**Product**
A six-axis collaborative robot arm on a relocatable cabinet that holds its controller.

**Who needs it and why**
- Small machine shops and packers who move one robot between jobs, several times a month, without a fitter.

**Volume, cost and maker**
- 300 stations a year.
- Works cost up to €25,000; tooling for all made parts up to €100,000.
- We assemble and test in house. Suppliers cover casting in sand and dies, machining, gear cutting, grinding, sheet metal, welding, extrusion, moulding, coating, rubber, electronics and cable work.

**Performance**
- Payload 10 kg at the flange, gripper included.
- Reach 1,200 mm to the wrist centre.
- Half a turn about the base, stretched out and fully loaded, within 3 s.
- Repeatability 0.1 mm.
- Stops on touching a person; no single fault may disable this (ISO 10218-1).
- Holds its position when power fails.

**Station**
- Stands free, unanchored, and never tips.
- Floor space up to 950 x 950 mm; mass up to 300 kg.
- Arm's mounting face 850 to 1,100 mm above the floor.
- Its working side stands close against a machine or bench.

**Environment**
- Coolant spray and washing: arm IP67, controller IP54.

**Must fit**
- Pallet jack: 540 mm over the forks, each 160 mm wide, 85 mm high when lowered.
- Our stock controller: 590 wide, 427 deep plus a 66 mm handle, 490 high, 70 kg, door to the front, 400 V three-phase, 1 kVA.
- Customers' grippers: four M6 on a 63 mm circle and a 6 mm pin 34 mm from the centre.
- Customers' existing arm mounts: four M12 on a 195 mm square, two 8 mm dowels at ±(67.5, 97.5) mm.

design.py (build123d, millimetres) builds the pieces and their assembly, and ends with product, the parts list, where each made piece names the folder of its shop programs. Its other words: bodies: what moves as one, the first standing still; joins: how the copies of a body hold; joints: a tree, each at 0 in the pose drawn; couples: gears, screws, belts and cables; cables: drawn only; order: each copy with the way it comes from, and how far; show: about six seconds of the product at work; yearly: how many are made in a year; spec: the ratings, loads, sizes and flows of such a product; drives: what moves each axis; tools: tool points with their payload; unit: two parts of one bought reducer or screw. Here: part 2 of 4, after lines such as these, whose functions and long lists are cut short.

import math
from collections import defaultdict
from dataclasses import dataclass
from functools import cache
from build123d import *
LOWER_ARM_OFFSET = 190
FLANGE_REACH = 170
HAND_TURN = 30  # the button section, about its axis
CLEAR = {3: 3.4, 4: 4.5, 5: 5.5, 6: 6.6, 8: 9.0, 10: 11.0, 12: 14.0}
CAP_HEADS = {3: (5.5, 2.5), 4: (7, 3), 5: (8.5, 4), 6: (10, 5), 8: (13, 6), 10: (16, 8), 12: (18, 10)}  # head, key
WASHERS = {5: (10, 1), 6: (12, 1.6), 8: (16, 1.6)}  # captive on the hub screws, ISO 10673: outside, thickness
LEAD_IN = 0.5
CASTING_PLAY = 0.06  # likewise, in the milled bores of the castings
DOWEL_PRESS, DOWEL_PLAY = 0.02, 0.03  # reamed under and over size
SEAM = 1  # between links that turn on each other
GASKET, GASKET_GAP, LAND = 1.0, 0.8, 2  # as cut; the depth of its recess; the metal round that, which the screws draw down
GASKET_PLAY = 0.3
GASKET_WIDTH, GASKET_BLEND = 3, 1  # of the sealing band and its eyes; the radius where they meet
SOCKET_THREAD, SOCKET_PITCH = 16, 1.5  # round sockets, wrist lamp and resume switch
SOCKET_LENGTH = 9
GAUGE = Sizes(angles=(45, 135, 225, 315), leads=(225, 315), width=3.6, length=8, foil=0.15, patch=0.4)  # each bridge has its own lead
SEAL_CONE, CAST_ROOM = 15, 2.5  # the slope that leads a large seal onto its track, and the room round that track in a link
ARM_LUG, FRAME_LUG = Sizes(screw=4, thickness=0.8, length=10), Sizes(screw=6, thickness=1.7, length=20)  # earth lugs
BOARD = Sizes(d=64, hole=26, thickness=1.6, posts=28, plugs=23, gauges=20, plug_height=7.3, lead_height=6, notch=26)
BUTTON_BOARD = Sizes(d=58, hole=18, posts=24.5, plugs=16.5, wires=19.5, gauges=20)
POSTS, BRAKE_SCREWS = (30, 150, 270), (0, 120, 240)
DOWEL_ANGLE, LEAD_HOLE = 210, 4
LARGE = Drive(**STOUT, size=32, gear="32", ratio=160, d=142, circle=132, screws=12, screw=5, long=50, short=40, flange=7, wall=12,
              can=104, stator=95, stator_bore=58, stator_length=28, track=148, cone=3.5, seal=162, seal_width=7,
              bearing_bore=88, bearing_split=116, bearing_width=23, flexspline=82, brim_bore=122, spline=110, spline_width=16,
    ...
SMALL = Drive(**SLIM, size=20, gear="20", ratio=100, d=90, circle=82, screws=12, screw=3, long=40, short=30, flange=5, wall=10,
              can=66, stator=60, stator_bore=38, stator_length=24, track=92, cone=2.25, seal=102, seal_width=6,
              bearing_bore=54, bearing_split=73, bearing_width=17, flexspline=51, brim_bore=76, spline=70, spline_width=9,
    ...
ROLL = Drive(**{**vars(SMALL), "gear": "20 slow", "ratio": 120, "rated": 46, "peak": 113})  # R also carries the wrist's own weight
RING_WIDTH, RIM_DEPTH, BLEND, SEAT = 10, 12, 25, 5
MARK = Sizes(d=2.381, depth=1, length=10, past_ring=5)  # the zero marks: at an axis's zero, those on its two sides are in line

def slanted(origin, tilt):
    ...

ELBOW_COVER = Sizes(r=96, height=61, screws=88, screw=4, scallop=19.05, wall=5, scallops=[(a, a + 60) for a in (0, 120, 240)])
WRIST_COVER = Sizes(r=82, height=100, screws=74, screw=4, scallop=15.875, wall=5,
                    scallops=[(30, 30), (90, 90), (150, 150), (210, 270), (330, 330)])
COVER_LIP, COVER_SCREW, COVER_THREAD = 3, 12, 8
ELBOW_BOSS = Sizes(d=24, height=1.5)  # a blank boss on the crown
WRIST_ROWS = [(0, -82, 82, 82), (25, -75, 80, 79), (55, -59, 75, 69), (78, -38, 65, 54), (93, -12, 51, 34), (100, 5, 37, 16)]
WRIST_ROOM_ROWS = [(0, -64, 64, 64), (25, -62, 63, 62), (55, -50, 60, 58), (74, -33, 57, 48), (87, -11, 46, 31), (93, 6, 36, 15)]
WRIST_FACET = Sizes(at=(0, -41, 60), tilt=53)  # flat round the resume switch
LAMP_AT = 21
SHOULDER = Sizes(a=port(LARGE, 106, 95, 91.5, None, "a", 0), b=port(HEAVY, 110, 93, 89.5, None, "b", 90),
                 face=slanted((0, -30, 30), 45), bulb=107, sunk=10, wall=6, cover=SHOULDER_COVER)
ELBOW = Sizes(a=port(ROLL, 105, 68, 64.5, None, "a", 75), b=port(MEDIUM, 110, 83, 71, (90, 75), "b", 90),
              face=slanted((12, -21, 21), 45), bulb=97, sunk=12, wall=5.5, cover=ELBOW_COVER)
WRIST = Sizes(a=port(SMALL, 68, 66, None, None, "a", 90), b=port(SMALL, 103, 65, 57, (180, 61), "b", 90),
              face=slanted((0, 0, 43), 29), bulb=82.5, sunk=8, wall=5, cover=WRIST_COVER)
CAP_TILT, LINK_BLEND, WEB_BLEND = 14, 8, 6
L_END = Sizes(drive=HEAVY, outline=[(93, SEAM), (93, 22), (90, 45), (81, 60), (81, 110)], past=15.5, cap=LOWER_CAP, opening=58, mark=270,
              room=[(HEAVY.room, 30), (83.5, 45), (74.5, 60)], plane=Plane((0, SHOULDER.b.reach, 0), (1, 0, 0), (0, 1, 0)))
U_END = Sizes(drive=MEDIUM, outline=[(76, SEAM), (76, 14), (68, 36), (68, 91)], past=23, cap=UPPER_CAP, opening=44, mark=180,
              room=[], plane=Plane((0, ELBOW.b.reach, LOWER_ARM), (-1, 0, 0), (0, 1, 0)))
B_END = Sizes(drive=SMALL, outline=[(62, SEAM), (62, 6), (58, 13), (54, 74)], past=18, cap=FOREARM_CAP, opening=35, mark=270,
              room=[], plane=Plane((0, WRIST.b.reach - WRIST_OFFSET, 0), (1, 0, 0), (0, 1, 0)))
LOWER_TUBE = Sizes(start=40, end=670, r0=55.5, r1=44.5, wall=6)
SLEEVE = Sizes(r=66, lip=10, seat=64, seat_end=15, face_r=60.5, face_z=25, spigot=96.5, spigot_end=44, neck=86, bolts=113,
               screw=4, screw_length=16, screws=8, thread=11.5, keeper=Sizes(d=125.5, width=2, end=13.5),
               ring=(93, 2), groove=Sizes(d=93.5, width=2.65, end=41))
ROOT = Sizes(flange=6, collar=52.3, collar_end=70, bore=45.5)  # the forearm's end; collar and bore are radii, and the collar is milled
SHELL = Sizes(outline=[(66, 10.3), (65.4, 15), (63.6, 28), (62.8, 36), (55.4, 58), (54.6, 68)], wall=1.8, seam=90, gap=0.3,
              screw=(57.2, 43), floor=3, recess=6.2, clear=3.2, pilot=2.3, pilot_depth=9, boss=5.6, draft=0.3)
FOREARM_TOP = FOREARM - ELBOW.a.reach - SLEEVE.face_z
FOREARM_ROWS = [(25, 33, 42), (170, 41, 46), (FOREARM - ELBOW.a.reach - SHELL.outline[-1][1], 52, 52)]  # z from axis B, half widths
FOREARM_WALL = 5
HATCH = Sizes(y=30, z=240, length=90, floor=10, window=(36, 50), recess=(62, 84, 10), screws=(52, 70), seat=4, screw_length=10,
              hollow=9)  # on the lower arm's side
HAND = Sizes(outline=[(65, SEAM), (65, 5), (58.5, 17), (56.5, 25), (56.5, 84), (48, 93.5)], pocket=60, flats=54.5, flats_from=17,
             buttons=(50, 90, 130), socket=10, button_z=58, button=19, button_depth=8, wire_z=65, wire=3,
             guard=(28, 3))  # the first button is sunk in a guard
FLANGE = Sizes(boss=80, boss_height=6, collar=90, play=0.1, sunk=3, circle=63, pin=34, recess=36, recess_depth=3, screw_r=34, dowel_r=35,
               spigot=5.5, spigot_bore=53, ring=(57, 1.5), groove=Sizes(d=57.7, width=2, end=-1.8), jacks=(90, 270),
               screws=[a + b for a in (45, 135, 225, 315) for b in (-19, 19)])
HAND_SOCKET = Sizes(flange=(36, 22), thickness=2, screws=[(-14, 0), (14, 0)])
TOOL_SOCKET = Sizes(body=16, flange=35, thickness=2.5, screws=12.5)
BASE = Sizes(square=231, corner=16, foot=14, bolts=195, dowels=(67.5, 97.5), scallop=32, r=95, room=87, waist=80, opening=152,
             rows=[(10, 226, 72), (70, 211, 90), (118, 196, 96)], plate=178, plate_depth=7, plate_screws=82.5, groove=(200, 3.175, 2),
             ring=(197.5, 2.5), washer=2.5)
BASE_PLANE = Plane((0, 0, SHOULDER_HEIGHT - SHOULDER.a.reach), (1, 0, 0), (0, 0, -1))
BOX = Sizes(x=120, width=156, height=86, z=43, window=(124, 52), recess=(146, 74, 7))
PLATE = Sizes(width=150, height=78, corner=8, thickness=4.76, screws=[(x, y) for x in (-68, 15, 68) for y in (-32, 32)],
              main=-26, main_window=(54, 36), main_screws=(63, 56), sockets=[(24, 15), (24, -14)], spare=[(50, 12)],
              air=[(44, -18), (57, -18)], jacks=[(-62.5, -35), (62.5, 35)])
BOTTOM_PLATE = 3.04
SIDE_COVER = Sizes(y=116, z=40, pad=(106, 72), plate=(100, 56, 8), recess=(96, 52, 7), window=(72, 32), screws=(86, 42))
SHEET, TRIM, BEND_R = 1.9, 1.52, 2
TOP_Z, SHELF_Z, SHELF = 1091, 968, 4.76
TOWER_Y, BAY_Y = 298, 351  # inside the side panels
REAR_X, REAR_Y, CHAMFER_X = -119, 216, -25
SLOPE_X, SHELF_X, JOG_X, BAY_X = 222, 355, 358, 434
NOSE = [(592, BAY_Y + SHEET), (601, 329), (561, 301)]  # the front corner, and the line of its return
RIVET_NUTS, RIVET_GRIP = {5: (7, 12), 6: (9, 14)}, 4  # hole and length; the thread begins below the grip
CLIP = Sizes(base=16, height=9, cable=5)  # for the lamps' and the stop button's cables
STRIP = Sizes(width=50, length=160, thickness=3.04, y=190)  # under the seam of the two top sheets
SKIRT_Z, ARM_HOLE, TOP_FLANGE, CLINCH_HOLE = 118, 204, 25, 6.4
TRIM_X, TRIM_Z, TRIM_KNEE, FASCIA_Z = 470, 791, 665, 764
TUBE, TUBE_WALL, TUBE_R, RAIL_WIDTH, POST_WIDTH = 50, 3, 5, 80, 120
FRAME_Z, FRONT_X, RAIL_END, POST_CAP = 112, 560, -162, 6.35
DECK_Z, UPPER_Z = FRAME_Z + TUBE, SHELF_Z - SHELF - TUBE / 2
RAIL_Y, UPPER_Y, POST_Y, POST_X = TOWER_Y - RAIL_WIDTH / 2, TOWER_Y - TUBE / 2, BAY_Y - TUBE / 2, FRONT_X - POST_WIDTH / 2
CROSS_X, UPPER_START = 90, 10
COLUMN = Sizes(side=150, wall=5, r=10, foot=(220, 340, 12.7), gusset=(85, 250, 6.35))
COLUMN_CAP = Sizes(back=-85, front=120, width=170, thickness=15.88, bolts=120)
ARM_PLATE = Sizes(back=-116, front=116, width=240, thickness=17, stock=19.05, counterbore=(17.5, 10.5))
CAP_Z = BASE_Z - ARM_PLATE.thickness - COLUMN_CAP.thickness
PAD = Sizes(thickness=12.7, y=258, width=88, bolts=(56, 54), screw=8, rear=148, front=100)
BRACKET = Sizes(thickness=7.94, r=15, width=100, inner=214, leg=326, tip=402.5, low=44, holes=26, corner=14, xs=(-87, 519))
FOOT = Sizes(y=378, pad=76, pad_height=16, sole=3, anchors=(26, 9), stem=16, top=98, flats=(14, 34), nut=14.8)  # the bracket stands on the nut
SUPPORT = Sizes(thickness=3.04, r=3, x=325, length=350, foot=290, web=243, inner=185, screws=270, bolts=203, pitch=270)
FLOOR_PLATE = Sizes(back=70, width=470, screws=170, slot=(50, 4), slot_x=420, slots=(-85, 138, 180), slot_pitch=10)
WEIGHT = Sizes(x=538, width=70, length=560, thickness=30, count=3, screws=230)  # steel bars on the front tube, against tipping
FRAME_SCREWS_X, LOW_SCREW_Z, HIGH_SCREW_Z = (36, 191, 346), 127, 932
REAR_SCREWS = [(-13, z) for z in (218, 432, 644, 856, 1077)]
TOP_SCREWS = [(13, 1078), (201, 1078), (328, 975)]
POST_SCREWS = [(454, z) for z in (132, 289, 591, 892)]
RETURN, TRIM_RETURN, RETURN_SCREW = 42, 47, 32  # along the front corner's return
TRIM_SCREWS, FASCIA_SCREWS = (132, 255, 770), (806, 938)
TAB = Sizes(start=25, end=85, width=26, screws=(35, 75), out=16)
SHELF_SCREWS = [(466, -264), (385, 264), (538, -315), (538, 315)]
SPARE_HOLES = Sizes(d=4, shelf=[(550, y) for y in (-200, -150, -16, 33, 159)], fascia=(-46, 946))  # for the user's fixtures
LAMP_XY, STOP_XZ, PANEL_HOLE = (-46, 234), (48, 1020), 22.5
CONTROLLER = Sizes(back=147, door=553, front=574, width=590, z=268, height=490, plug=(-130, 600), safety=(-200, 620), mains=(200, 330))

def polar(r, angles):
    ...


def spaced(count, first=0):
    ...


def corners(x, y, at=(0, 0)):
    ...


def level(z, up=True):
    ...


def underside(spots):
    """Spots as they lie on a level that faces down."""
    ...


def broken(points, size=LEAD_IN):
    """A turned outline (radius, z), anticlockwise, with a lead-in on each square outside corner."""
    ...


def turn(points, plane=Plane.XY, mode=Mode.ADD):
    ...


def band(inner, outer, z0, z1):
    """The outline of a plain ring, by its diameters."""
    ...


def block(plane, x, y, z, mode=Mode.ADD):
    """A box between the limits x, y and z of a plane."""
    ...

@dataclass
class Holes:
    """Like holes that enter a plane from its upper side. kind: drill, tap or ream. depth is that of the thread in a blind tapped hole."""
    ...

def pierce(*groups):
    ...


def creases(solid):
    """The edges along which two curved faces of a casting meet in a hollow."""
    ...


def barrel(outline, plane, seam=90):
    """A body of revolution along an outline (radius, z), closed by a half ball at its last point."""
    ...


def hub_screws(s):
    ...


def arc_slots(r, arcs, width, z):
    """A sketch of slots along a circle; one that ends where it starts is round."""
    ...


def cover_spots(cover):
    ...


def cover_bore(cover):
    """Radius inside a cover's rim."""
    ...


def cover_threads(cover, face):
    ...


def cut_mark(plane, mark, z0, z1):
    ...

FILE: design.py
# ---------------------------------------------------------------- covers and caps
def egg(rows):
    with BuildPart() as part:
        for z, y0, y1, half in rows:
            with BuildSketch(Plane((0, (y0 + y1) / 2, z), (0, 1, 0), (0, 0, 1))):
                Ellipse(max((y1 - y0) / 2, half + 0.01), half)
        loft()
    return part.part


def wrist_facet():
    return slanted(WRIST_FACET.at, WRIST_FACET.tilt)


def dome(r, lip, rim, height):
    """A spherical crown of radius r at its edge, on a drafted lip that stands on z = 0 with the radius rim."""
    rise = height - lip
    with BuildPart() as part:
        with BuildSketch(Plane.XZ):
            with BuildLine():
                Polyline((0, height), (0, 0), (rim, 0), (r, lip))
                RadiusArc((r, lip), (0, height), -(r**2 + rise**2) / (2 * rise))
            make_face()
        revolve(axis=Axis.Z)
    return part.part


@cache
def cover_skin(cover):
    """A cover's outside: the rim stands on z = 0."""
    with BuildPart() as part:
        if cover is WRIST_COVER:
            add(egg(WRIST_ROWS))
            split(bisect_by=wrist_facet(), keep=Keep.BOTTOM)
        else:
            add(dome(cover.r - 0.2, COVER_LIP, cover.r, cover.height))
        if cover is ELBOW_COVER:
            r, high = ELBOW_BOSS.d / 2, ELBOW_BOSS.height
            turn([(0, -high), (r + 1, -high), (r, high), (0, high)], level(cover.height))
    return part.part


@cache
def cover_room(cover):
    """The cored hollow, which leaves an even wall and a heavier rim."""
    if cover is WRIST_COVER:
        return split(egg(WRIST_ROOM_ROWS), wrist_facet().offset(-cover.wall - 1), Keep.BOTTOM, mode=Mode.PRIVATE)
    bore, rise = cover_bore(cover), cover.height - COVER_LIP
    big = ((cover.r - 0.2) ** 2 + rise**2) / (2 * rise)
    knee = cover.height - big + math.sqrt((big - cover.wall) ** 2 - (bore - 1) ** 2)
    return dome(bore - 1, knee, bore, cover.height - cover.wall)


def scallop_path(cover):
    """Radius of the circle on which the scallops are centred."""
    return cover.screws - CAP_HEADS[cover.screw][0] / 2 - 1.5 + cover.scallop / 2


def cover_holes(cover):
    holes = [Holes(level(SEAT), cover_spots(cover), CLEAR[cover.screw], SEAT)]
    if cover is WRIST_COVER:
        holes += [Holes(plane, [spot], SOCKET_THREAD, 9, "tap", pitch=SOCKET_PITCH)
                  for plane, spot in ((level(cover.height), (0, LAMP_AT)), (wrist_facet(), (0, 0)))]
    return holes


def make_cover(cover):
    with BuildPart() as part:
        add(cover_skin(cover))
        add(cover_room(cover), mode=Mode.SUBTRACT)
        turn(band(0, 2 * (cover.r - LAND), 0, GASKET_GAP), mode=Mode.SUBTRACT)
        extrude(arc_slots(scallop_path(cover), cover.scallops, cover.scallop, SEAT), cover.height, dir=(0, 0, 1), mode=Mode.SUBTRACT)
        pierce(*cover_holes(cover))
    return part.part


def make_gasket(outline, spots, d, pads=()):
    """A band with an eye round each screw, and pads that shut open holes in the cover.

    It is narrow and free to bulge inward, so that the screws can draw the cover onto its land."""
    with BuildSketch() as window:
        add(outline)
        offset(amount=-GASKET_WIDTH - GASKET_BLEND)
        with Locations(*spots, *pads):
            Circle(d / 2 + GASKET_WIDTH + GASKET_BLEND, mode=Mode.SUBTRACT)
        offset(amount=GASKET_BLEND)
    with BuildPart() as part:
        with BuildSketch():
            add(outline)
            add(window.sketch, mode=Mode.SUBTRACT)
            with Locations(*spots):
                Circle(d / 2, mode=Mode.SUBTRACT)
        extrude(amount=GASKET)
    return part.part


def within(recess):
    """The outline of the gasket in a recess (width, length, corner)."""
    width, length, corner = recess
    return RectangleRounded(width - 2 * GASKET_PLAY, length - 2 * GASKET_PLAY, corner - GASKET_PLAY)


def cut_recess(face, recess):
    with BuildSketch(face) as sketch:
        RectangleRounded(*recess)
    extrude(sketch.sketch, -GASKET_GAP, mode=Mode.SUBTRACT)


def make_cover_gasket(cover):
    return make_gasket(Circle(cover.r - LAND - GASKET_PLAY), cover_spots(cover), CLEAR[cover.screw])


# ---------------------------------------------------------------- links
def link_holes(s, plane, board=BOARD):
    """What a link has in the web that is screwed to a torque sensor."""
    web = plane.offset(s.web_z)
    return [Holes(web, hub_screws(s), CLEAR[s.hub_screw], s.web),
            Holes(web, polar(s.hub_circle / 2, [DOWEL_ANGLE]), s.dowel + DOWEL_PLAY, s.web, "ream"),
            Holes(web, polar(board.posts, POSTS), 3, s.web, "tap"),
            Holes(web, polar(s.hub / 2 - 0.5, GAUGE.leads), LEAD_HOLE, s.web),
            Holes(web, polar(s.earth[0], s.earth[1:]), ARM_LUG.screw, s.web, "tap")]


def machine_mouth(s, plane):
    """The seal's seat, the pilot for the sensor, and the holes round it."""
    seal, pilot, shoulder = s.seal / 2, s.pilot / 2, s.seal_z + s.seal_width
    turn([(0, SEAM), (seal + LEAD_IN, SEAM), (seal, SEAM + LEAD_IN), (seal, shoulder), (0, shoulder)], plane, Mode.SUBTRACT)
    turn([(0, s.link_z), (pilot + LEAD_IN, s.link_z), (pilot, s.link_z + LEAD_IN), (pilot, s.web_z), (0, s.web_z)], plane, Mode.SUBTRACT)
    pierce(*link_holes(s, plane))


def web_outline(s, r, stock=0):
    """A cast web, with a boss blended in on each side."""
    step, boss = 2 if s.web > 8 else 1.5, s.boss / 2
    side = [(0, -stock), (boss - stock / 4, -stock), (boss, 0), (boss + WEB_BLEND, step), (r, step)]
    return list(dict.fromkeys([(x, s.link_z + z) for x, z in side] + [(x, s.web_z - z) for x, z in side[::-1]]))


def cap_face(end):
    return Plane(end.plane.location * Pos(0, 0, end.outline[-1][1]) * Rot(-CAP_TILT, 0, 0) * Pos(0, 0, end.past))


def end_room(end):
    outline = [(end.drive.room, -30), *end.room]
    with BuildPart() as part:
        add(barrel([*outline, (outline[-1][0], end.outline[-1][1])], end.plane))
        split(bisect_by=cap_face(end).offset(-RIM_DEPTH), keep=Keep.BOTTOM)
        turn(band(0, 2 * end.opening, end.drive.web_z - 1, end.outline[-1][1] + 70), end.plane)
    return part.part


def lower_tube(wall=0):
    t = LOWER_TUBE
    with BuildPart() as part:
        turn([(0, t.start), (t.r0 - wall, t.start), (t.r1 - wall, t.end), (0, t.end)],
             Plane((0, LOWER_ARM_OFFSET, 0), (1, 0, 0), (0, 0, 1)))
    return part.part


def forearm_tube(wall=0):
    with BuildPart() as part:
        for z, x, y in FOREARM_ROWS:
            with BuildSketch(Plane((0, 0, z), (0, -1, 0), (0, 0, 1))):
                Ellipse(y - wall + 0.01, x - wall)
        loft()
    return part.part


@cache
def link_skin(*ends):
    """A tapered tube blended into its one or two barrels, before the caps' faces are cut."""
    with BuildPart() as part:
        add(lower_tube() if L_END in ends else forearm_tube())
        for end in ends:
            add(barrel(end.outline, end.plane))
        fillet(creases(part.part), LINK_BLEND)
    return part.part


def cut_cap_face(end, stock=0):
    turn(band(0, 2 * end.cap.r + 24, stock, 100), cap_face(end), Mode.SUBTRACT)


HATCH_FACE = Plane((0, HATCH.y, HATCH.z), (-1, 0, 0), (0, 1, 0))


@cache
def link_room(*ends, stock=0):
    with BuildPart() as part:
        if L_END in ends:
            add(lower_tube(LOWER_TUBE.wall))
        else:
            add(forearm_tube(FOREARM_WALL))
            turn([(0, FOREARM_ROWS[-1][0] - 1), (ROOT.bore, FOREARM_ROWS[-1][0] - 1), (ROOT.bore, FOREARM_TOP + 30), (0, FOREARM_TOP + 30)])
            block(HATCH_FACE, (-60, 60), (-HATCH.length / 2 - 6, HATCH.length / 2 + 6), (-HATCH.floor, 40), Mode.SUBTRACT)
        for end in ends:
            add(end_room(end))
            turn(web_outline(end.drive, end.drive.room + 0.5, stock), end.plane, Mode.SUBTRACT)
    return part.part


def finish_ends(*ends):
    for end in ends:
        machine_mouth(end.drive, end.plane)
        cut_mark(end.plane, (end.outline[0][0], end.mark), 0, SEAM + MARK.length)
        pierce(cover_threads(end.cap, cap_face(end)))


def make_lower_arm():
    with BuildPart() as part:
        add(link_skin(L_END, U_END))
        cut_cap_face(L_END)
        cut_cap_face(U_END)
        add(link_room(L_END, U_END), mode=Mode.SUBTRACT)
        finish_ends(L_END, U_END)
    return part.part


def radial(r, z, angle):
    """A plane that touches a cylinder about z."""
    return Plane((*polar(r, [angle])[0], z), (0, 0, 1), (*polar(1, [angle])[0], 0))


ROOT_PLANE = Plane((0, 0, FOREARM_TOP + SLEEVE.face_z), (1, 0, 0), (0, 0, -1))  # the sleeve's frame, in the forearm's


def root_bolts():
    return polar(SLEEVE.bolts / 2, spaced(SLEEVE.screws, 180 / SLEEVE.screws))


def root_dowel():
    return polar(SLEEVE.bolts / 2, [0])


def forearm_holes():
    back = ROOT_PLANE.offset(SLEEVE.face_z + ROOT.flange)
    return [Holes(back, root_bolts(), CLEAR[SLEEVE.screw], ROOT.flange), Holes(back, root_dowel(), SMALL.dowel + DOWEL_PLAY, ROOT.flange, "ream")]


def forearm_root():
    """The collar and the flange that carry the tube on to the sleeve's face."""
    turn(band(0, 2 * ROOT.collar, SLEEVE.face_z, ROOT.collar_end), ROOT_PLANE)
    turn(band(0, 2 * SLEEVE.face_r, SLEEVE.face_z, SLEEVE.face_z + ROOT.flange), ROOT_PLANE)


def hatch_threads():
    return Holes(HATCH_FACE, corners(*HATCH.screws), 3, 7, "tap", True)


def make_forearm():
    socket, floor = SLEEVE.spigot / 2, FOREARM_TOP - (SLEEVE.spigot_end - SLEEVE.face_z) - 1
    with BuildPart() as part:
        add(link_skin(B_END))
        forearm_root()
        cut_cap_face(B_END)
        block(HATCH_FACE, (-60, 60), (-HATCH.length / 2, HATCH.length / 2), (0, 40), Mode.SUBTRACT)
        add(link_room(B_END), mode=Mode.SUBTRACT)
        finish_ends(B_END)
        turn([(0, floor), (socket, floor), (socket, FOREARM_TOP - LEAD_IN), (socket + LEAD_IN, FOREARM_TOP), (0, FOREARM_TOP)],
             mode=Mode.SUBTRACT)
        with BuildSketch(HATCH_FACE):
            RectangleRounded(*HATCH.window, 8)
        extrude(amount=-HATCH.floor - 1, mode=Mode.SUBTRACT)
        cut_recess(HATCH_FACE, HATCH.recess)
        pierce(hatch_threads(), *forearm_holes())
    return part.part


def tapered(*rows, corner=5):
    """A drafted block through rows of (z, width, length)."""
    with BuildPart() as part:
        for z, width, length in rows:
            with BuildSketch(level(z)):
                RectangleRounded(width, length, corner)
        loft(ruled=True)
    return part.part


def hatch_skin(stock=0):
    """The piece of the forearm's skin over the service window."""
    with BuildPart() as part:
        add(HATCH_FACE.location.inverse() * forearm_tube())
        add(tapered(*((z, 120, HATCH.length - 2 - z / 25) for z in (-stock, 25))), mode=Mode.INTERSECT)
    return part.part


def hatch_room(stock=2):
    return tapered((-stock, 38.5 + stock, 76.5 + stock / 2), (HATCH.hollow, 26, 72))


def hatch_holes():
    return [Holes(level(HATCH.seat + 12), corners(*HATCH.screws), 6.35, 12),
            Holes(level(HATCH.seat), corners(*HATCH.screws), CLEAR[3], HATCH.seat)]


def make_hatch():
    with BuildPart() as part:
        add(hatch_skin())
        add(hatch_room(), mode=Mode.SUBTRACT)
        pierce(*hatch_holes())
    return part.part


def make_hatch_gasket():
    return make_gasket(within(HATCH.recess), corners(*HATCH.screws), CLEAR[3])


def turned_mouth(s, pocket, end, room=CAST_ROOM):
    """The inside of a turned link, from its far end to its mouth. It follows the output bearing's cone part of the way."""
    wide, narrow, step, seat = s.track / 2 + room, s.spline / 2 + 3.5, s.spline_z + s.screw, s.seal_z + s.seal_width
    return [(pocket / 2, end), (pocket / 2, s.web_z), (s.pilot / 2, s.web_z), (s.pilot / 2, s.link_z), (narrow, s.link_z),
            (narrow, step), (wide - 1, step), (wide - 1, s.cone_z + 4), (wide, s.cone_z),
            (wide, seat), (s.seal / 2, seat), (s.seal / 2, SEAM)][0 if end > s.web_z else 2 :]


def sleeve_outline():
    v, spigot = SLEEVE, (SLEEVE.spigot - CASTING_PLAY) / 2
    return broken([(v.r, SEAM), (v.r, v.lip), (v.seat, v.lip), (v.seat, v.seat_end), (v.face_r, v.seat_end + 6), (v.face_r, v.face_z),
                   (spigot, v.face_z), (spigot, v.spigot_end), (v.neck / 2, v.spigot_end), (v.neck / 2, ROLL.web_z),
                   *turned_mouth(ROLL, 0, ROLL.web_z, 0.8)])


def sleeve_holes():
    face = level(SLEEVE.face_z)
    return link_holes(ROLL, Plane.XY) + [Holes(face, root_bolts(), SLEEVE.screw, SLEEVE.thread, "tap", True),
                                         Holes(face, root_dowel(), ROLL.dowel - DOWEL_PRESS, ROLL.dowel_length / 2, "ream", True)]


def cut_groove(groove):
    """In a spigot."""
    turn(band(groove.d, groove.d + 5, groove.end - groove.width, groove.end), mode=Mode.SUBTRACT)


def make_sleeve():
    """The forearm's root: it is screwed to sensor R before the forearm goes over its spigot."""
    with BuildPart() as part:
        turn(sleeve_outline())
        cut_groove(SLEEVE.keeper)
        cut_groove(SLEEVE.groove)
        pierce(*sleeve_holes())
        cut_mark(Plane.XY, (SLEEVE.r, ELBOW.a.mark[1]), 0, SLEEVE.lip)
    return part.part


def shell_screw(side):
    """The plane of the seam at a shell's screw (side 1) or at its pilot hole (-1); z points into the shell."""
    x, z = SHELL.screw
    return Plane((side * x, SHELL.gap / 2, z), (side, 0, 0), (0, 1, 0))


def shell_lug(side, width, start, mode):
    """A U that stands on the seam, round a screw's axis and open outward, with draft."""
    with BuildSketch(shell_screw(side).offset(start)) as section:
        with Locations((10, 0)):
            SlotCenterToCenter(20, width)
    extrude(section.sketch, 32, taper=-0.6, mode=mode)


def shell_pilot(mode):
    turn([(0, 0), (SHELL.pilot / 2, 0), (SHELL.pilot / 2 - 0.12, SHELL.pilot_depth), (0, SHELL.pilot_depth)], shell_screw(-1), mode)


def make_sleeve_shell():
    """One of two like halves. Their screws draw them onto the sleeve's seat, and a rib in the sleeve's groove keeps them there."""
    c, k, seat = SHELL, SLEEVE.keeper, SLEEVE.seat
    (_, low), *_, (neck, high) = c.outline
    rib = [(seat, k.end - 0.15), (k.d / 2 + 0.25, k.end - 0.35), (k.d / 2 + 0.25, k.end - k.width + 0.35), (seat, k.end - k.width + 0.15)]
    inside = [(neck - c.wall, high + c.draft), *[(r - c.wall, z) for r, z in c.outline[-2:1:-1]], (seat, SLEEVE.seat_end), *rib,
              (seat, low + c.draft)]
    with BuildPart() as part:
        for side, width in ((1, c.recess + 2.6), (-1, c.boss)):
            shell_lug(side, width, 0, Mode.ADD)
        turn([(0, low), *c.outline, (0, high)], mode=Mode.INTERSECT)
        turn(c.outline + inside)
        split(bisect_by=shell_screw(1), keep=Keep.TOP)
        shell_lug(1, c.recess, c.floor, Mode.SUBTRACT)
        turn(band(0, c.clear, 0, c.floor), shell_screw(1), Mode.SUBTRACT)
        shell_pilot(Mode.SUBTRACT)
    return part.part


FLANGE_Z = HAND.outline[-1][1] - FLANGE.sunk
FLANGE_THICKNESS = FLANGE_REACH - WRIST.a.reach - FLANGE_Z
HAND_MARK = (HAND.outline[0][0], WRIST.a.mark[1] + HAND_TURN)


def hand_outline():
    return broken([*HAND.outline, (FLANGE.collar / 2, FLANGE_Z + FLANGE.sunk), (FLANGE.collar / 2, FLANGE_Z),
                   *turned_mouth(SMALL, HAND.pocket, FLANGE_Z)])


def button_flats():
    return [radial(HAND.flats, HAND.button_z, a) for a in (*HAND.buttons, HAND.socket)]


def button_planes():
    """What the buttons and the socket bear on."""
    guarded, *others = button_flats()
    return [guarded.offset(-HAND.guard[1]), *others]


def hand_holes():
    holes = link_holes(SMALL, Plane.XY, BUTTON_BOARD) + [Holes(level(FLANGE_Z), polar(FLANGE.screw_r, FLANGE.screws), 4, 10.5, "tap", True)]
    for plane in button_planes():
        holes += [Holes(plane, [(0, 0)], HAND.button, HAND.button_depth),
                  Holes(plane.offset(-HAND.button_depth), [(HAND.wire_z - HAND.button_z, 0)], HAND.wire, 19)]
    return holes + [Holes(button_planes()[-1], HAND_SOCKET.screws, 3, 7, "tap", True)]


def make_button_section():
    with BuildPart() as part:
        turn(hand_outline())
        for plane in button_flats():
            block(plane, (HAND.flats_from - HAND.button_z, 50), (-40, 40), (0, 10), Mode.SUBTRACT)
        pierce(*hand_holes(), flange_dowel_holes()[0], Holes(button_flats()[0], [(0, 0)], *HAND.guard))
        cut_mark(Plane.XY, HAND_MARK, 0, SEAM + MARK.length)
    return part.part


def flange_outline():
    top, collar, core = FLANGE_THICKNESS, (FLANGE.collar - FLANGE.play) / 2, TOOL_SOCKET.body / 2
    spigot, bore = (HAND.pocket - 0.15) / 2, FLANGE.spigot_bore / 2
    return broken([(core, 0), (bore, 0), (bore, -FLANGE.spigot), (spigot, -FLANGE.spigot), (spigot, 0), (collar, 0),
                   (collar, top - FLANGE.boss_height), (FLANGE.boss / 2, top - FLANGE.boss_height), (FLANGE.boss / 2, top),
                   (FLANGE.recess / 2, top), (FLANGE.recess / 2, top - FLANGE.recess_depth), (core, top - FLANGE.recess_depth)])


def tool_socket_screws():
    return polar(TOOL_SOCKET.screws, spaced(3))


def flange_holes():
    face, screws = level(FLANGE_THICKNESS), polar(FLANGE.screw_r, FLANGE.screws)
    return [Holes(face, screws, CLEAR[4], FLANGE_THICKNESS), Holes(face, screws, 8, 4.5, blind=True),
            Holes(face, polar(FLANGE.circle / 2, spaced(4, 45)), 6, 8, "tap", True),
            Holes(face, [(-FLANGE.pin, 0)], 6, 6, "ream", True),
            Holes(face, polar(FLANGE.screw_r, FLANGE.jacks), 4, FLANGE_THICKNESS, "tap"),  # to jack the flange off its seat
            Holes(face.offset(-FLANGE.recess_depth), tool_socket_screws(), 3, 6.3, "tap", True)]


def flange_dowel_holes():
    """In the button section, and in the flange's back."""
    spot, half = [(FLANGE.dowel_r, 0)], SMALL.dowel_length / 2
    return Holes(level(FLANGE_Z), spot, SMALL.dowel - DOWEL_PRESS, half, "ream", True), Holes(level(0, False), spot,
            SMALL.dowel + DOWEL_PLAY, half + 0.5, "ream", True)


def make_tool_flange():
    with BuildPart() as part:
        turn(flange_outline())
        cut_groove(FLANGE.groove)
        pierce(*flange_holes(), flange_dowel_holes()[1])
    return part.part


# ---------------------------------------------------------------- base
BOX_FACE = Plane((BOX.x, 0, BOX.z), (0, 1, 0), (1, 0, 0))
SIDE_FACES = [Plane((0, side * SIDE_COVER.y, SIDE_COVER.z), (-side, 0, 0), (0, side, 0)) for side in (-1, 1)]
BASE_TOP = BASE_PLANE.origin.Z - SEAM
BASE_MARK = (BASE.r, SHOULDER.a.mark[1])

@cache
def base_skin(stock=0):
    """Square foot, body, barrel, connector box and the side covers' pads, drafted upward; with stock, as they are cast."""
    with BuildPart() as part:
        for z in (-stock, BASE.foot + 2):
            with BuildSketch(level(z)):
                RectangleRounded(BASE.square - z / 16, BASE.square - z / 16, BASE.corner)
        loft()
        for z, side, r in BASE.rows:
            with BuildSketch(level(z)):
                RectangleRounded(side, side, r)
        loft(ruled=True)
        turn([(0, 100), (BASE.r + 1.4, 100), (BASE.r, BASE_TOP + stock), (0, BASE_TOP + stock)])
        for z in (-stock, BOX.height):
            draft = (BOX.height - z) / 48
            with BuildSketch(level(z)):
                with Locations((BOX.x + 2 + draft - 40, 0)):
                    RectangleRounded(80, BOX.width + 2 * draft, 1.5)
        loft()
        width, height = SIDE_COVER.pad
        for z in (-stock, height):
            draft = (height - z) / 48
            with BuildSketch(level(z)):
                RectangleRounded(width + 2 * draft, 2 * (SIDE_COVER.y + 2 + draft), 1.5)
        loft()
        for face in () if stock else (BOX_FACE, *SIDE_FACES):
            split(bisect_by=face, keep=Keep.BOTTOM)
    return part.part


def base_windows():
    return [(BOX_FACE, BOX.window), *((face, SIDE_COVER.window) for face in SIDE_FACES)]


@cache
def base_room(stock=0):
    """The wall between web and mouth is nearly as thick as the mouth's rim, which is fed through it."""
    s, mouth, floor = LARGE, LARGE.room, BASE_PLANE.origin.Z - BASE.foot - 2
    web = s.link_z + s.web / 2
    with BuildPart() as part:
        turn([(0, -30), (mouth, -30), (mouth, 30), (BASE.waist, 44), (BASE.waist + 6, web), (BASE.room + 4, web),
              (BASE.room + 14, floor - 8), (BASE.room + 6, floor), (BASE.opening / 2, floor),
              (BASE.opening / 2, floor + 46), (0, floor + 46)], BASE_PLANE)
        turn(web_outline(s, BASE.room + 8, stock), BASE_PLANE, Mode.SUBTRACT)
        for face, window in base_windows():
            with BuildSketch(face.offset(-65)):
                RectangleRounded(*window, 8)
            extrude(amount=95)
    return part.part


def dowel_spots():
    x, y = BASE.dowels
    return [(x, y), (-x, -y)]


def bottom_spots():
    return polar(BASE.plate_screws, spaced(6, 30))


def base_holes():
    return [Holes(level(BASE.foot), corners(BASE.bolts, BASE.bolts), CLEAR[12], BASE.foot),
            Holes(level(0, False), underside(dowel_spots()), 8 + DOWEL_PLAY, 10, "ream", True),
            Holes(level(BASE.plate_depth, False), bottom_spots(), 4, 9, "tap"), Holes(BOX_FACE, PLATE.screws, 4, 8, "tap", True)]


def side_threads(face):
    return Holes(face, corners(*SIDE_COVER.screws), 4, 10.5, "tap", True)


def make_base():
    groove, width, depth = BASE.groove
    with BuildPart() as part:
        add(base_skin())
        with Locations(*[(x, y, BASE.foot) for x, y in corners(BASE.bolts, BASE.bolts)]):
            Cylinder(BASE.scallop / 2, 100, align=(Align.CENTER, Align.CENTER, Align.MIN), mode=Mode.SUBTRACT)
        add(base_room(), mode=Mode.SUBTRACT)
        machine_mouth(LARGE, BASE_PLANE)
        turn(band(0, BASE.plate + 1, 0, BASE.plate_depth - GASKET_GAP), mode=Mode.SUBTRACT)
        turn(band(0, BASE.plate - 2 * LAND, 0, BASE.plate_depth), mode=Mode.SUBTRACT)
        cut_recess(BOX_FACE, BOX.recess)
        for face in SIDE_FACES:
            cut_recess(face, SIDE_COVER.recess)
            pierce(side_threads(face))
        turn(band(groove - width, groove + width, 0, depth), mode=Mode.SUBTRACT)
        pierce(*base_holes())
        cut_mark(BASE_PLANE, BASE_MARK, 0, SEAM + MARK.length)
    return part.part


def make_bottom_plate():
    with BuildPart() as part:
        Cylinder(BASE.plate / 2, BOTTOM_PLATE, align=(Align.CENTER, Align.CENTER, Align.MIN))
        pierce(Holes(level(BOTTOM_PLATE), bottom_spots(), CLEAR[4], BOTTOM_PLATE))
    return part.part


def make_bottom_gasket():
    return make_gasket(Circle(BASE.plate / 2 - LAND - GASKET_PLAY), bottom_spots(), CLEAR[4])


def make_side_cover():
    width, height, corner = SIDE_COVER.plate
    return make_plate(width, height, BOTTOM_PLATE, [Holes(level(BOTTOM_PLATE), corners(*SIDE_COVER.screws), CLEAR[4], BOTTOM_PLATE)],
                      corner=corner)


def make_side_gasket():
    return make_gasket(within(SIDE_COVER.recess), corners(*SIDE_COVER.screws), CLEAR[4])


def connector_threads():
    """For the main socket and for two screws that jack the plate off its gasket; for the round sockets; and for the air ports."""
    face, t = level(PLATE.thickness), PLATE.thickness
    return [Holes(face, corners(*PLATE.main_screws, (PLATE.main, 0)) + PLATE.jacks, 3, t, "tap"),
            Holes(face, PLATE.sockets + PLATE.spare, SOCKET_THREAD, t, "tap", pitch=SOCKET_PITCH), Holes(face, PLATE.air, 5, t, "tap")]


def make_connector_plate():
    with BuildPart() as part:
        with BuildSketch():
            RectangleRounded(PLATE.width, PLATE.height, PLATE.corner)
            with Locations((PLATE.main, 0)):
                RectangleRounded(*PLATE.main_window, 3, mode=Mode.SUBTRACT)
        extrude(amount=PLATE.thickness)
        pierce(Holes(level(PLATE.thickness), PLATE.screws, CLEAR[4], PLATE.thickness), *connector_threads())
    return part.part


def make_connector_gasket():
    return make_gasket(within(BOX.recess), PLATE.screws, CLEAR[4], PLATE.jacks)


# ---------------------------------------------------------------- pedestal: welded frame
def tube(width, height, x0, x1, wall=TUBE_WALL, r=TUBE_R):
    """A hollow section along x."""
    with BuildSketch(Plane.YZ.offset(x0)) as section:
        RectangleRounded(width, height, r)
        RectangleRounded(width - 2 * wall, height - 2 * wall, r - wall, mode=Mode.SUBTRACT)
    extrude(section.sketch, x1 - x0)


def flank(side, y):
    """The plane at y on one side, with the pedestal's x; spots are given by on_flank."""
    return Plane((0, side * y, 0), (1, 0, 0), (0, side, 0))


def on_flank(side, spots):
    return [(x, -side * z) for x, z in spots]


def chamfer_plane(side):
    """The outside of the rear panel's slanted face: x along it from the rear corner, y up or down."""
    along = Vector(CHAMFER_X - REAR_X, side * (TOWER_Y - REAR_Y), 0).normalized()
    return Plane((REAR_X, side * REAR_Y, 0), along, (-side * along.Y, side * along.X, 0))


def tab_spots(side):
    return [tuple(chamfer_plane(side).from_local_coords((s, 0, TAB.out)))[:2] for s in TAB.screws]


def support_spots(y):
    return [(SUPPORT.x + k * SUPPORT.pitch / 2, y) for k in (-1, 1)]


def nut_holes(plane, spots, d):
    """For rivet nuts in a tube's wall."""
    return Holes(plane, spots, RIVET_NUTS[d][0], TUBE_WALL)


def side_rail_holes(side):
    top = level(TUBE / 2)
    return [nut_holes(flank(side, RAIL_WIDTH / 2), on_flank(side, [(x, LOW_SCREW_Z - FRAME_Z - TUBE / 2) for x in FRAME_SCREWS_X]), 5),
            nut_holes(top, [(x, y - side * RAIL_Y) for x, y in tab_spots(side)], 5),
            nut_holes(top, support_spots(side * (SUPPORT.screws - RAIL_Y)), 6)]


RAIL_MITRE = Plane((RAIL_END + TUBE / 2, 0, 0), (0, 1, 0), (-1, 0, 1))


def make_side_rail(side):
    """Its mitred rear end stands out past the tower as an outrigger."""
    with BuildPart() as part:
        tube(RAIL_WIDTH, TUBE, RAIL_END - 1, FRONT_X - TUBE)
        split(bisect_by=RAIL_MITRE, keep=Keep.BOTTOM)
        pierce(*side_rail_holes(side))
    return part.part


def upper_rail_holes(side):
    return [nut_holes(flank(side, TUBE / 2), on_flank(side, [(x, HIGH_SCREW_Z - UPPER_Z) for x in FRAME_SCREWS_X]), 5),
            nut_holes(level(TUBE / 2), [(x, y - side * UPPER_Y) for x, y in SHELF_SCREWS[:2] if y * side > 0], 5)]


def make_upper_rail(side):
    with BuildPart() as part:
        tube(TUBE, TUBE, UPPER_START, FRONT_X - TUBE)
        pierce(*upper_rail_holes(side))
    return part.part


def post_holes(side):
    """The post's own x is the pedestal's z, and its z the pedestal's -x."""
    return [nut_holes(flank(side, TUBE / 2), on_flank(side, [(z, POST_X - x) for x, z in POST_SCREWS]), 5)]


def make_post(side):
    with BuildPart() as part:
        tube(TUBE, POST_WIDTH, FRAME_Z, SHELF_Z - SHELF - POST_CAP)
        pierce(*post_holes(side))
    return part.part


FRONT_HALF, CROSS_HALF, BRACE_HALF = BAY_Y - TUBE, TOWER_Y - RAIL_WIDTH, TOWER_Y - TUBE


def floor_holes():
    return [nut_holes(level(-TUBE / 2, False), [(-FLOOR_PLATE.screws, 0), (FLOOR_PLATE.screws, 0)], 5)]


def weight_holes():
    """In the front tube's top."""
    return [nut_holes(level(TUBE / 2), [(-WEIGHT.screws, 0), (WEIGHT.screws, 0)], 6)]


def make_cross_tube(half, drilled, weighted=False):
    with BuildPart() as part:
        tube(TUBE, TUBE, -half, half)
        if drilled:
            pierce(*floor_holes())
        if weighted:
            pierce(*weight_holes())
    return part.part


def make_column():
    with BuildPart() as part:
        tube(COLUMN.side, COLUMN.side, DECK_Z + COLUMN.foot[2], CAP_Z, COLUMN.wall, COLUMN.r)
    return part.part


def make_plate(length, width, thickness, holes=(), at=(0, 0), corner=4):
    with BuildPart() as part:
        with BuildSketch():
            with Locations(at):
                RectangleRounded(length, width, corner)
        extrude(amount=thickness)
        pierce(*holes)
    return part.part


def make_column_foot():
    return make_plate(*COLUMN.foot, [Holes(level(COLUMN.foot[2]), [(0, 0)], 40, COLUMN.foot[2])] + earth_thread(), corner=10)


EARTH_STUD = (60, -140)


def earth_thread():
    return [Holes(level(COLUMN.foot[2]), [EARTH_STUD], 6, COLUMN.foot[2], "tap")]


def column_cap_holes():
    c = COLUMN_CAP
    return [Holes(level(c.thickness), corners(c.bolts, c.bolts), 10, c.thickness, "tap")]


def make_column_cap():
    c = COLUMN_CAP
    return make_plate(c.front - c.back, c.width, c.thickness, column_cap_holes(), ((c.front + c.back) / 2, 0))


def arm_plate_holes():
    top, t, screws = level(ARM_PLATE.thickness), ARM_PLATE.thickness, corners(COLUMN_CAP.bolts, COLUMN_CAP.bolts)
    return [Holes(top, corners(BASE.bolts, BASE.bolts), 12, t, "tap"), Holes(top, dowel_spots(), 8 - DOWEL_PRESS, 11, "ream", True),
            Holes(top, screws, CLEAR[10], t), Holes(top, screws, *ARM_PLATE.counterbore, blind=True)]


def make_arm_plate():
    """It is machined by itself, and bolted to the welded frame."""
    p = ARM_PLATE
    return make_plate(p.front - p.back, p.width, p.thickness, arm_plate_holes(), ((p.front + p.back) / 2, 0))


def pad_holes():
    return [Holes(level(PAD.thickness), corners(*PAD.bolts), PAD.screw, PAD.thickness, "tap")]


def make_pad(length):
    return make_plate(length, PAD.width, PAD.thickness, pad_holes())


def post_cap_holes():
    return [Holes(level(POST_CAP), [(SHELF_SCREWS[3][0] - POST_X, POST_Y - SHELF_SCREWS[3][1])], 5, POST_CAP, "tap")]


def make_post_cap():
    return make_plate(POST_WIDTH - 2, TUBE - 2, POST_CAP, post_cap_holes())


def make_rail_cap():
    return make_plate(RAIL_WIDTH - 2, TUBE * math.sqrt(2) - 6, SHEET)


def make_gusset():
    width, height, thickness = COLUMN.gusset
    with BuildPart() as part:
        with BuildSketch():
            Polygon((10, 0), (width, 0), (width, 12), (12, height), (0, height), (0, 10), align=None)
        extrude(amount=thickness)
    return part.part


# ---------------------------------------------------------------- pedestal: folded sheet
def offset_path(path, by):
    """The corners of a path, moved to its left."""
    ways = [(Vector(b) - Vector(a)).normalized() for a, b in zip(path, path[1:])]
    lefts = [Vector(-w.Y, w.X) for w in ways]
    return [Vector(p) + (a + b) * (by / (1 + a.dot(b))) for p, a, b in zip(path, lefts[:1] + lefts, lefts + lefts[-1:])]


def folded(path, thickness, r, plane):
    """The section of a folded strip: one face follows the path, and the metal lies to its left."""
    with BuildSketch(plane) as sketch:
        with BuildLine():
            faces = [offset_path(path, 0), offset_path(path, thickness)]
            for points, outer_on_left_turn in zip(faces, (True, False)):
                at = points[0]
                for before, here, after in zip(points, points[1:], points[2:]):
                    a, b = (here - before).normalized(), (after - here).normalized()
                    left = a.cross(b).Z > 0
                    radius = r + thickness * (left == outer_on_left_turn)
                    back = radius * math.tan(math.acos(a.dot(b)) / 2)
                    Line(at, here - a * back)
                    at = here + b * back
                    RadiusArc(here - a * back, at, -radius if left else radius)
                Line(at, points[-1])
            Line(faces[0][0], faces[1][0])
            Line(faces[0][-1], faces[1][-1])
        make_face()
    return sketch.sketch


def on_side(side, path):
    """A path in plan on the +y side, with its metal to the left, as it lies on either side."""
    return list(path) if side > 0 else [(x, -y) for x, y in reversed(path)]


def along_return(distance):
    """A point of the front corner's return, from its outer end."""
    a, b = Vector(NOSE[1]), Vector(NOSE[2])
    return tuple(a + (b - a).normalized() * distance)[:2]


def return_plane(side, z):
    """The outside of the side panel's return, at its screws."""
    (x, y), way = along_return(RETURN_SCREW), (Vector(NOSE[2]) - Vector(NOSE[1])).normalized()
    return Plane((x, side * y, z), (0, 0, 1), (-way.Y, side * way.X, 0))


def cut_outline(points):
    """Trims a panel to an outline (x, z) as seen from the side."""
    with BuildSketch(Plane.XZ) as outline:
        Polygon(*points, align=None)
    extrude(outline.sketch, 400, both=True, mode=Mode.INTERSECT)


RAIL_SCREWS = [(x, z) for x in FRAME_SCREWS_X for z in (LOW_SCREW_Z, HIGH_SCREW_Z)]
SLOPE = Vector(SHELF_X - 0.5 - SLOPE_X, SHELF_Z - TOP_Z)


def make_side_panel(side):
    path = [along_return(RETURN), NOSE[1], NOSE[0], (BAY_X, BAY_Y + SHEET), (JOG_X, TOWER_Y + SHEET), (CHAMFER_X, TOWER_Y + SHEET)]
    with BuildPart() as part:
        extrude(folded(on_side(side, path), SHEET, BEND_R, level(SKIRT_Z)), TOP_Z - SKIRT_Z, dir=(0, 0, 1))
        cut_outline([(CHAMFER_X, DECK_Z), (20, DECK_Z), (20, SKIRT_Z), (620, SKIRT_Z), (620, SHELF_Z - SHELF),
                     (SHELF_X - 0.5, SHELF_Z - SHELF), (SHELF_X - 0.5, SHELF_Z), (SLOPE_X, TOP_Z), (CHAMFER_X, TOP_Z)])
        pierce(Holes(flank(side, TOWER_Y + SHEET), on_flank(side, REAR_SCREWS + TOP_SCREWS + RAIL_SCREWS), 6, SHEET),
               Holes(flank(side, BAY_Y + SHEET), on_flank(side, POST_SCREWS), 6, SHEET),
               Holes(return_plane(side, 0), [(z, 0) for z in TRIM_SCREWS + FASCIA_SCREWS], CLINCH_HOLE, SHEET))
        if side < 0:
            pierce(Holes(flank(side, TOWER_Y + SHEET), on_flank(side, [STOP_XZ]), PANEL_HOLE, SHEET))
    return part.part


def make_trim(side):
    """The white corner piece, which lies over the side panel's front corner."""
    path = [tuple(p)[:2] for p in offset_path([along_return(TRIM_RETURN), NOSE[1], NOSE[0], (TRIM_X, BAY_Y + SHEET)], -TRIM)]
    with BuildPart() as part:
        extrude(folded(on_side(side, path), TRIM, BEND_R + SHEET, level(SKIRT_Z)), TRIM_Z - SKIRT_Z, dir=(0, 0, 1))
        with BuildSketch(flank(side, BAY_Y)) as corner:
            Polygon(*on_flank(side, [(TRIM_X - 30, TRIM_KNEE - 90), (TRIM_X, TRIM_KNEE - 90), (TRIM_X, TRIM_KNEE), (NOSE[0][0] - 5, TRIM_Z),
                                     (NOSE[0][0] - 5, TRIM_Z + 9), (TRIM_X - 30, TRIM_Z + 9)])[::-side], align=None)
            fillet(corner.vertices().sort_by_distance((TRIM_X, -side * TRIM_KNEE))[0], 40)
        extrude(amount=10, mode=Mode.SUBTRACT)
        pierce(Holes(return_plane(side, 0).offset(TRIM), [(z, 0) for z in TRIM_SCREWS], 6, TRIM))
    return part.part


def make_fascia():
    wing = [tuple(p)[:2] for p in offset_path([NOSE[2], along_return(6)], -SHEET)]
    slope = (wing[1][1] - wing[0][1]) / (wing[1][0] - wing[0][0])
    knee = (FRONT_X + SHEET, wing[0][1] + (FRONT_X + SHEET - wing[0][0]) * slope)
    with BuildPart() as part:
        extrude(folded([(wing[1][0], -wing[1][1]), (knee[0], -knee[1]), knee, wing[1]], SHEET, BEND_R, level(FASCIA_Z)),
                SHELF_Z - SHELF - FASCIA_Z, dir=(0, 0, 1))
        for side in (-1, 1):
            block(Plane.XY, (FRONT_X - 1, 620), (side * (knee[1] - 4), side * BAY_Y), (FASCIA_Z - 1, TRIM_Z + 1), Mode.SUBTRACT)
            pierce(Holes(return_plane(side, 0).offset(SHEET), [(z, 0) for z in FASCIA_SCREWS], 6, SHEET))
        pierce(Holes(Plane.YZ.offset(FRONT_X + SHEET), [SPARE_HOLES.fascia], SPARE_HOLES.d, SHEET))
    return part.part


REAR_PLAN = [(0, TOWER_Y), (CHAMFER_X, TOWER_Y), (REAR_X, REAR_Y), (REAR_X, -REAR_Y), (CHAMFER_X, -TOWER_Y), (0, -TOWER_Y)]


def make_rear_panel():
    hem = DECK_Z + SHEET + BEND_R + 2
    with BuildPart() as part:
        extrude(folded(REAR_PLAN, SHEET, BEND_R, level(hem)), TOP_Z - SHEET - hem, dir=(0, 0, 1))
        for side in (-1, 1):
            face = chamfer_plane(side)
            across = Plane(face.from_local_coords((TAB.start, 0, 0)), face.z_dir, face.z_dir.cross(Vector(0, 0, 1)))
            extrude(folded([(-SHEET, hem), (-SHEET, DECK_Z), (TAB.width, DECK_Z)], SHEET, BEND_R, across),
                    TAB.end - TAB.start, dir=face.x_dir)
            pierce(Holes(level(DECK_Z + SHEET), tab_spots(side), 6, SHEET),
                   Holes(flank(side, TOWER_Y), on_flank(side, REAR_SCREWS), CLINCH_HOLE, SHEET))
    return part.part


def make_rear_top():
    with BuildPart() as part:
        with BuildSketch():
            Polygon(*REAR_PLAN, align=None)
            Circle(ARM_HOLE / 2, mode=Mode.SUBTRACT)
            with Locations(LAMP_XY, (LAMP_XY[0], -LAMP_XY[1])):
                Circle(PANEL_HOLE / 2, mode=Mode.SUBTRACT)
        extrude(amount=SHEET)
    return part.part


def make_top_strip():
    return make_plate(STRIP.width, STRIP.length, STRIP.thickness)


def make_top():
    """The flat and the slope, each with a flange on both sides."""
    way, half, gap = SLOPE.normalized(), TOWER_Y - SHEET - BEND_R, 11
    channel = [(TOWER_Y, -TOP_FLANGE), (TOWER_Y, 0), (-TOWER_Y, 0), (-TOWER_Y, -TOP_FLANGE)]
    down = Vector(way.X, 0, way.Y)
    with BuildPart() as part:
        extrude(folded([(SLOPE_X + SLOPE.X, SHELF_Z), (SLOPE_X, TOP_Z), (0.5, TOP_Z)], SHEET, BEND_R, Plane.XZ), half, both=True)
        extrude(folded(channel, SHEET, BEND_R, Plane((0.5, 0, TOP_Z), (0, 1, 0), (1, 0, 0))), SLOPE_X - gap - 0.5, dir=(1, 0, 0))
        extrude(folded(channel, SHEET, BEND_R, Plane(Vector(SLOPE_X, 0, TOP_Z) + down * gap, (0, 1, 0), down)),
                SLOPE.length - gap - 6, dir=down)
        turn(band(0, ARM_HOLE, TOP_Z - 5, TOP_Z + 1), mode=Mode.SUBTRACT)
        for side in (-1, 1):
            block(flank(side, TOWER_Y), (SLOPE_X, SHELF_X), (-side * 900, -side * (SHELF_Z - 2)), (-SHEET - 0.01, 1), Mode.SUBTRACT)
            pierce(Holes(flank(side, TOWER_Y), on_flank(side, TOP_SCREWS), CLINCH_HOLE, SHEET))
    return part.part


def shelf_holes():
    return [Holes(level(SHELF), SHELF_SCREWS, CLEAR[5], SHELF, sink=11.3), Holes(level(SHELF), SPARE_HOLES.shelf, SPARE_HOLES.d, SHELF)]


def make_shelf():
    half = [(SHELF_X, TOWER_Y + 4), (BAY_X - 2, BAY_Y + 4), (NOSE[0][0] + 3, BAY_Y + 4), (NOSE[1][0] + 4, NOSE[1][1] - 2),
            (582, 296), (569, 292)]
    with BuildPart() as part:
        with BuildSketch() as outline:
            Polygon(*[(x, -y) for x, y in half], *half[::-1], align=None)
            fillet(outline.vertices(), 4)
        extrude(amount=SHELF)
        pierce(*shelf_holes())
    return part.part


BRACKET_TOP = FRAME_Z - PAD.thickness


def bracket_holes():
    """The screws are countersunk, so that a pallet jack's forks have 91 mm of room and a flat face to lift on."""
    b = BRACKET
    return [Holes(level(b.low + b.thickness), [(-b.holes, FOOT.y), (b.holes, FOOT.y)], FOOT.stem, b.thickness, "tap"),
            Holes(level(BRACKET_TOP - b.thickness, False), underside(corners(*PAD.bolts, (0, PAD.y))), CLEAR[PAD.screw], b.thickness, sink=18)]


def make_foot_bracket():
    b = BRACKET
    with BuildPart() as part:
        extrude(folded([(b.inner, BRACKET_TOP - b.thickness), (b.leg, BRACKET_TOP - b.thickness), (b.leg, b.low), (b.tip, b.low)],
                       b.thickness, b.r, Plane.YZ), b.width / 2, both=True)
        fillet(part.edges().filter_by(Axis.Z).group_by(Axis.Y)[-1], b.corner)
        pierce(*bracket_holes())
    return part.part


def make_support():
    """A Z section that carries the controller."""
    s, top = SUPPORT, CONTROLLER.z - SUPPORT.thickness
    with BuildPart() as part:
        extrude(folded([(s.inner, top), (s.web, top), (s.web, DECK_Z), (s.foot, DECK_Z)], s.thickness, s.r, Plane.YZ),
                s.length / 2, both=True)
        pierce(Holes(level(CONTROLLER.z), [(x - s.x, y) for x, y in support_spots(s.bolts)], CLEAR[8], s.thickness),
               Holes(level(DECK_Z + s.thickness), [(x - s.x, y) for x, y in support_spots(s.screws)], CLEAR[6], s.thickness))
    return part.part


def weight_spots(x):
    return [(x, k * WEIGHT.screws) for k in (-1, 1)]


def make_weight():
    """One of the bars that keep the front feet down; each can be lifted in by hand."""
    w = WEIGHT
    return make_plate(w.width, w.length, w.thickness,
                      [Holes(level(w.thickness), weight_spots(FRONT_X - TUBE / 2 - w.x), CLEAR[6], w.thickness)], corner=1)


def floor_spots():
    return [(x, k * FLOOR_PLATE.screws) for x in (CROSS_X, FRONT_X - TUBE / 2) for k in (-1, 1)]


def make_floor_plate():
    p, front = FLOOR_PLATE, FRONT_X - 10
    with BuildPart() as part:
        with BuildSketch():
            with Locations(((p.back + front) / 2, 0)):
                RectangleRounded(front - p.back, p.width, 5)
            with Locations(*[(BRACKET.xs[1], side * PAD.y) for side in (-1, 1)]):
                Rectangle(PAD.front + 12, PAD.width + 12, mode=Mode.SUBTRACT)
            with Locations(*[(p.slot_x, y + k * p.slot_pitch / 2) for y in p.slots for k in (-1, 1)]):
                SlotOverall(*p.slot, mode=Mode.SUBTRACT)
        extrude(amount=SHEET)
        pierce(Holes(level(SHEET), floor_spots(), 6, SHEET))
    return part.part


# ---------------------------------------------------------------- bought pieces of the arm and the pedestal
def hexagon(across, z0, z1, mode=Mode.ADD):
    with BuildSketch(level(z0)) as sketch:
        RegularPolygon(across / 2, 6, major_radius=False)
    extrude(sketch.sketch, z1 - z0, mode=mode)


def shank(d, length):
    return [(0, -length), (0.38 * d, -length), (d / 2, 0.12 * d - length)]


@cache
def make_screw(standard, d, length):
    with BuildPart() as part:
        if standard == "ISO4762":
            head, key = CAP_HEADS[d]
            turn([*shank(d, length), (d / 2, 0), (head / 2, 0), (head / 2, 0.9 * d), (0.45 * head, d), (0, d)])
            hexagon(key, 0.45 * d, d, Mode.SUBTRACT)
        elif standard == "ISO7380":
            head, height = 1.9 * d, 0.55 * d
            turn([*shank(d, length), (d / 2, 0), (head / 2, 0), (head / 2, 0.15 * height), (0.45 * head, 0.4 * height),
                  (0.34 * head, 0.8 * height), (0.2 * head, height), (0, height)])
            hexagon(CAP_HEADS[d][1] - 0.5 - 0.5 * (d > 4), 0.4 * height, height, Mode.SUBTRACT)
        elif standard == "ISO10642":
            turn([*shank(d, length), (d / 2, -0.62 * d), (1.12 * d, 0), (0, 0)])
            hexagon(CAP_HEADS[d][1] - 1, -0.44 * d, 0, Mode.SUBTRACT)
        elif standard == "TAPPING":
            turn([(0, -length), (0.3, -length), (d / 2, 0.8 * d - length), (d / 2, 0), (2.75, 0), (2.75, 1.4), (1.8, 2.4), (0, 2.4)])
            for x, y in ((1.4, 0.3), (0.3, 1.4)):
                block(Plane.XY, (-x, x), (-y, y), (1, 3), Mode.SUBTRACT)
        else:
            turn([*shank(d, length), (d / 2, 0), (2.8, 0), (2.8, 1.1), (1.6, 2.4), (0, 2.4)])
            for x, y in ((1.4, 0.3), (0.3, 1.4)):
                block(Plane.XY, (-x, x), (-y, y), (1, 3), Mode.SUBTRACT)
    return part.part


def make_hub_screw(d, length):
    """A cap screw with a captive washer, whose underside is at z = 0."""
    outside, thickness = WASHERS[d]
    with BuildPart() as part:
        add(Pos(0, 0, thickness) * make_screw("ISO4762", d, length))
        turn(band(0, outside, 0, thickness))
    return part.part


def make_dowel(d, length):
    with BuildPart() as part:
        turn(broken(band(0, d, 0, length), d / 10))
    return part.part


def make_standoff(length, stud):
    """Male and female, M3; its shoulder is at z = 0."""
    with BuildPart() as part:
        hexagon(5.5, 0, length)
        turn([*shank(3, stud), (1.5, 0), (0, 0)])
        turn(band(0, 3, length - 4.2, length), mode=Mode.SUBTRACT)
    return part.part


def make_clinch_nut():
    with BuildPart() as part:
        turn([(2.5, -0.9), (CLINCH_HOLE / 2, -0.9), (CLINCH_HOLE / 2, 0), (4.35, 0), (4.35, 2), (2.5, 2)])
    return part.part


def make_nut(d, across, height):
    with BuildPart() as part:
        hexagon(across, 0, height)
        turn(band(0, d, 0, height), mode=Mode.SUBTRACT)
    return part.part


def make_washer(bore, outside, thickness):
    with BuildPart() as part:
        turn(band(bore, outside, 0, thickness))
    return part.part


def make_rivet_nut(d):
    """Flush headed. The bulge that setting raises behind the wall is left out"""
    hole, length = RIVET_NUTS[d]
    with BuildPart() as part:
        turn(band(d, hole, -length, 0))
        turn(band(0, d + 0.4, -RIVET_GRIP, 0), mode=Mode.SUBTRACT)
    return part.part


def make_cable_clip():
    """The cable runs along y."""
    with BuildPart() as part:
        Box(CLIP.base, CLIP.base, 2, align=(Align.CENTER, Align.CENTER, Align.MIN))
        block(Plane.XY, (-2, 2), (-3, 3), (2, CLIP.height - CLIP.cable / 2 - 0.5))
        turn(band(CLIP.cable, CLIP.cable + 3, -3, 3), Plane((0, 0, CLIP.height), (1, 0, 0), (0, 1, 0)))
    return part.part


def make_o_ring(bore, cord):
    with BuildPart() as part:
        Torus((bore + cord) / 2, cord / 2)
    return part.part


def make_round_part(outline):
    """A lamp, switch or socket, turned about z; the panel's face is at z = 0 and its body below."""
    with BuildPart() as part:
        turn(outline)
    return part.part


def threaded_body(d, length):
    return [*shank(d, length), (d / 2, 0)]


def make_wrist_lamp():
    with BuildPart() as part:
        turn([*threaded_body(SOCKET_THREAD, 14), (14, 0), (14, 2), (0, 2)])
        with BuildSketch(Plane.XZ):
            with BuildLine():
                Polyline((0, 15), (0, 2), (13, 2))
                RadiusArc((13, 2), (0, 15), -13)
            make_face()
        revolve(axis=Axis.Z)
    return part.part


def make_resume_switch():
    return make_round_part([*threaded_body(SOCKET_THREAD, 14), (10, 0), (10, 1.5), (8.2, 1.5), (8.2, 0.4), (7.4, 0.4), (7.4, 2), (0, 2)])


def make_round_socket(height, across=0):
    """Its collar is round, or a hexagon so wide across its flats."""
    with BuildPart() as part:
        turn([*threaded_body(SOCKET_THREAD, SOCKET_LENGTH), (9, 0), (9, 4.5), (7, 4.5), (7, height), (0, height)])
        if across:
            hexagon(across, 0, 3)
        turn(band(0, 11, -4, height), mode=Mode.SUBTRACT)
    return part.part


def make_tool_socket():
    t, body = TOOL_SOCKET, (TOOL_SOCKET.body - 0.1) / 2
    with BuildPart() as part:
        turn([(0, -SOCKET_LENGTH), (body - LEAD_IN, -SOCKET_LENGTH), (body, LEAD_IN - SOCKET_LENGTH), (body, 0), (t.flange / 2, 0),
              (t.flange / 2, t.thickness), (5.5, t.thickness), (5.5, -4), (0, -4)])
        pierce(Holes(level(t.thickness), tool_socket_screws(), CLEAR[3], t.thickness, sink=6.8))
    return part.part


def make_air_port():
    with BuildPart() as part:
        turn([*threaded_body(5, 4), (0, 0)])
        hexagon(10, 0, 4)
        block(Plane.XY, (-0.6, 0.6), (-5, 5), (2.5, 4), Mode.SUBTRACT)
    return part.part


def make_teach_button():
    r = (HAND.button - 0.1) / 2
    return make_round_part([(0, -HAND.button_depth), (r, -HAND.button_depth), (r, 0), (11, 0), (11, 0.8), (9, 0.8), (7.5, -1), (0, -1.5)])


def make_hand_socket():
    r, t = (HAND.button - 0.1) / 2, HAND_SOCKET.thickness
    with BuildPart() as part:
        with BuildSketch():
            SlotOverall(*HAND_SOCKET.flange)
        extrude(amount=t)
        turn([(0, -HAND.button_depth), (r, -HAND.button_depth), (r, t), (6, t), (6, t + 2), (0, t + 2)])
        turn(band(0, 9, -4, t + 2), mode=Mode.SUBTRACT)
        pierce(Holes(level(t), HAND_SOCKET.screws, CLEAR[3], t, sink=6.8))
    return part.part


def slab(length, width, corner, z0, z1, x=0, mode=Mode.ADD):
    """A block with round corners about the point x of the x axis."""
    with BuildSketch(level(z0)) as sketch:
        with Locations((x, 0)):
            RectangleRounded(length, width, corner)
    extrude(sketch.sketch, z1 - z0, mode=mode)
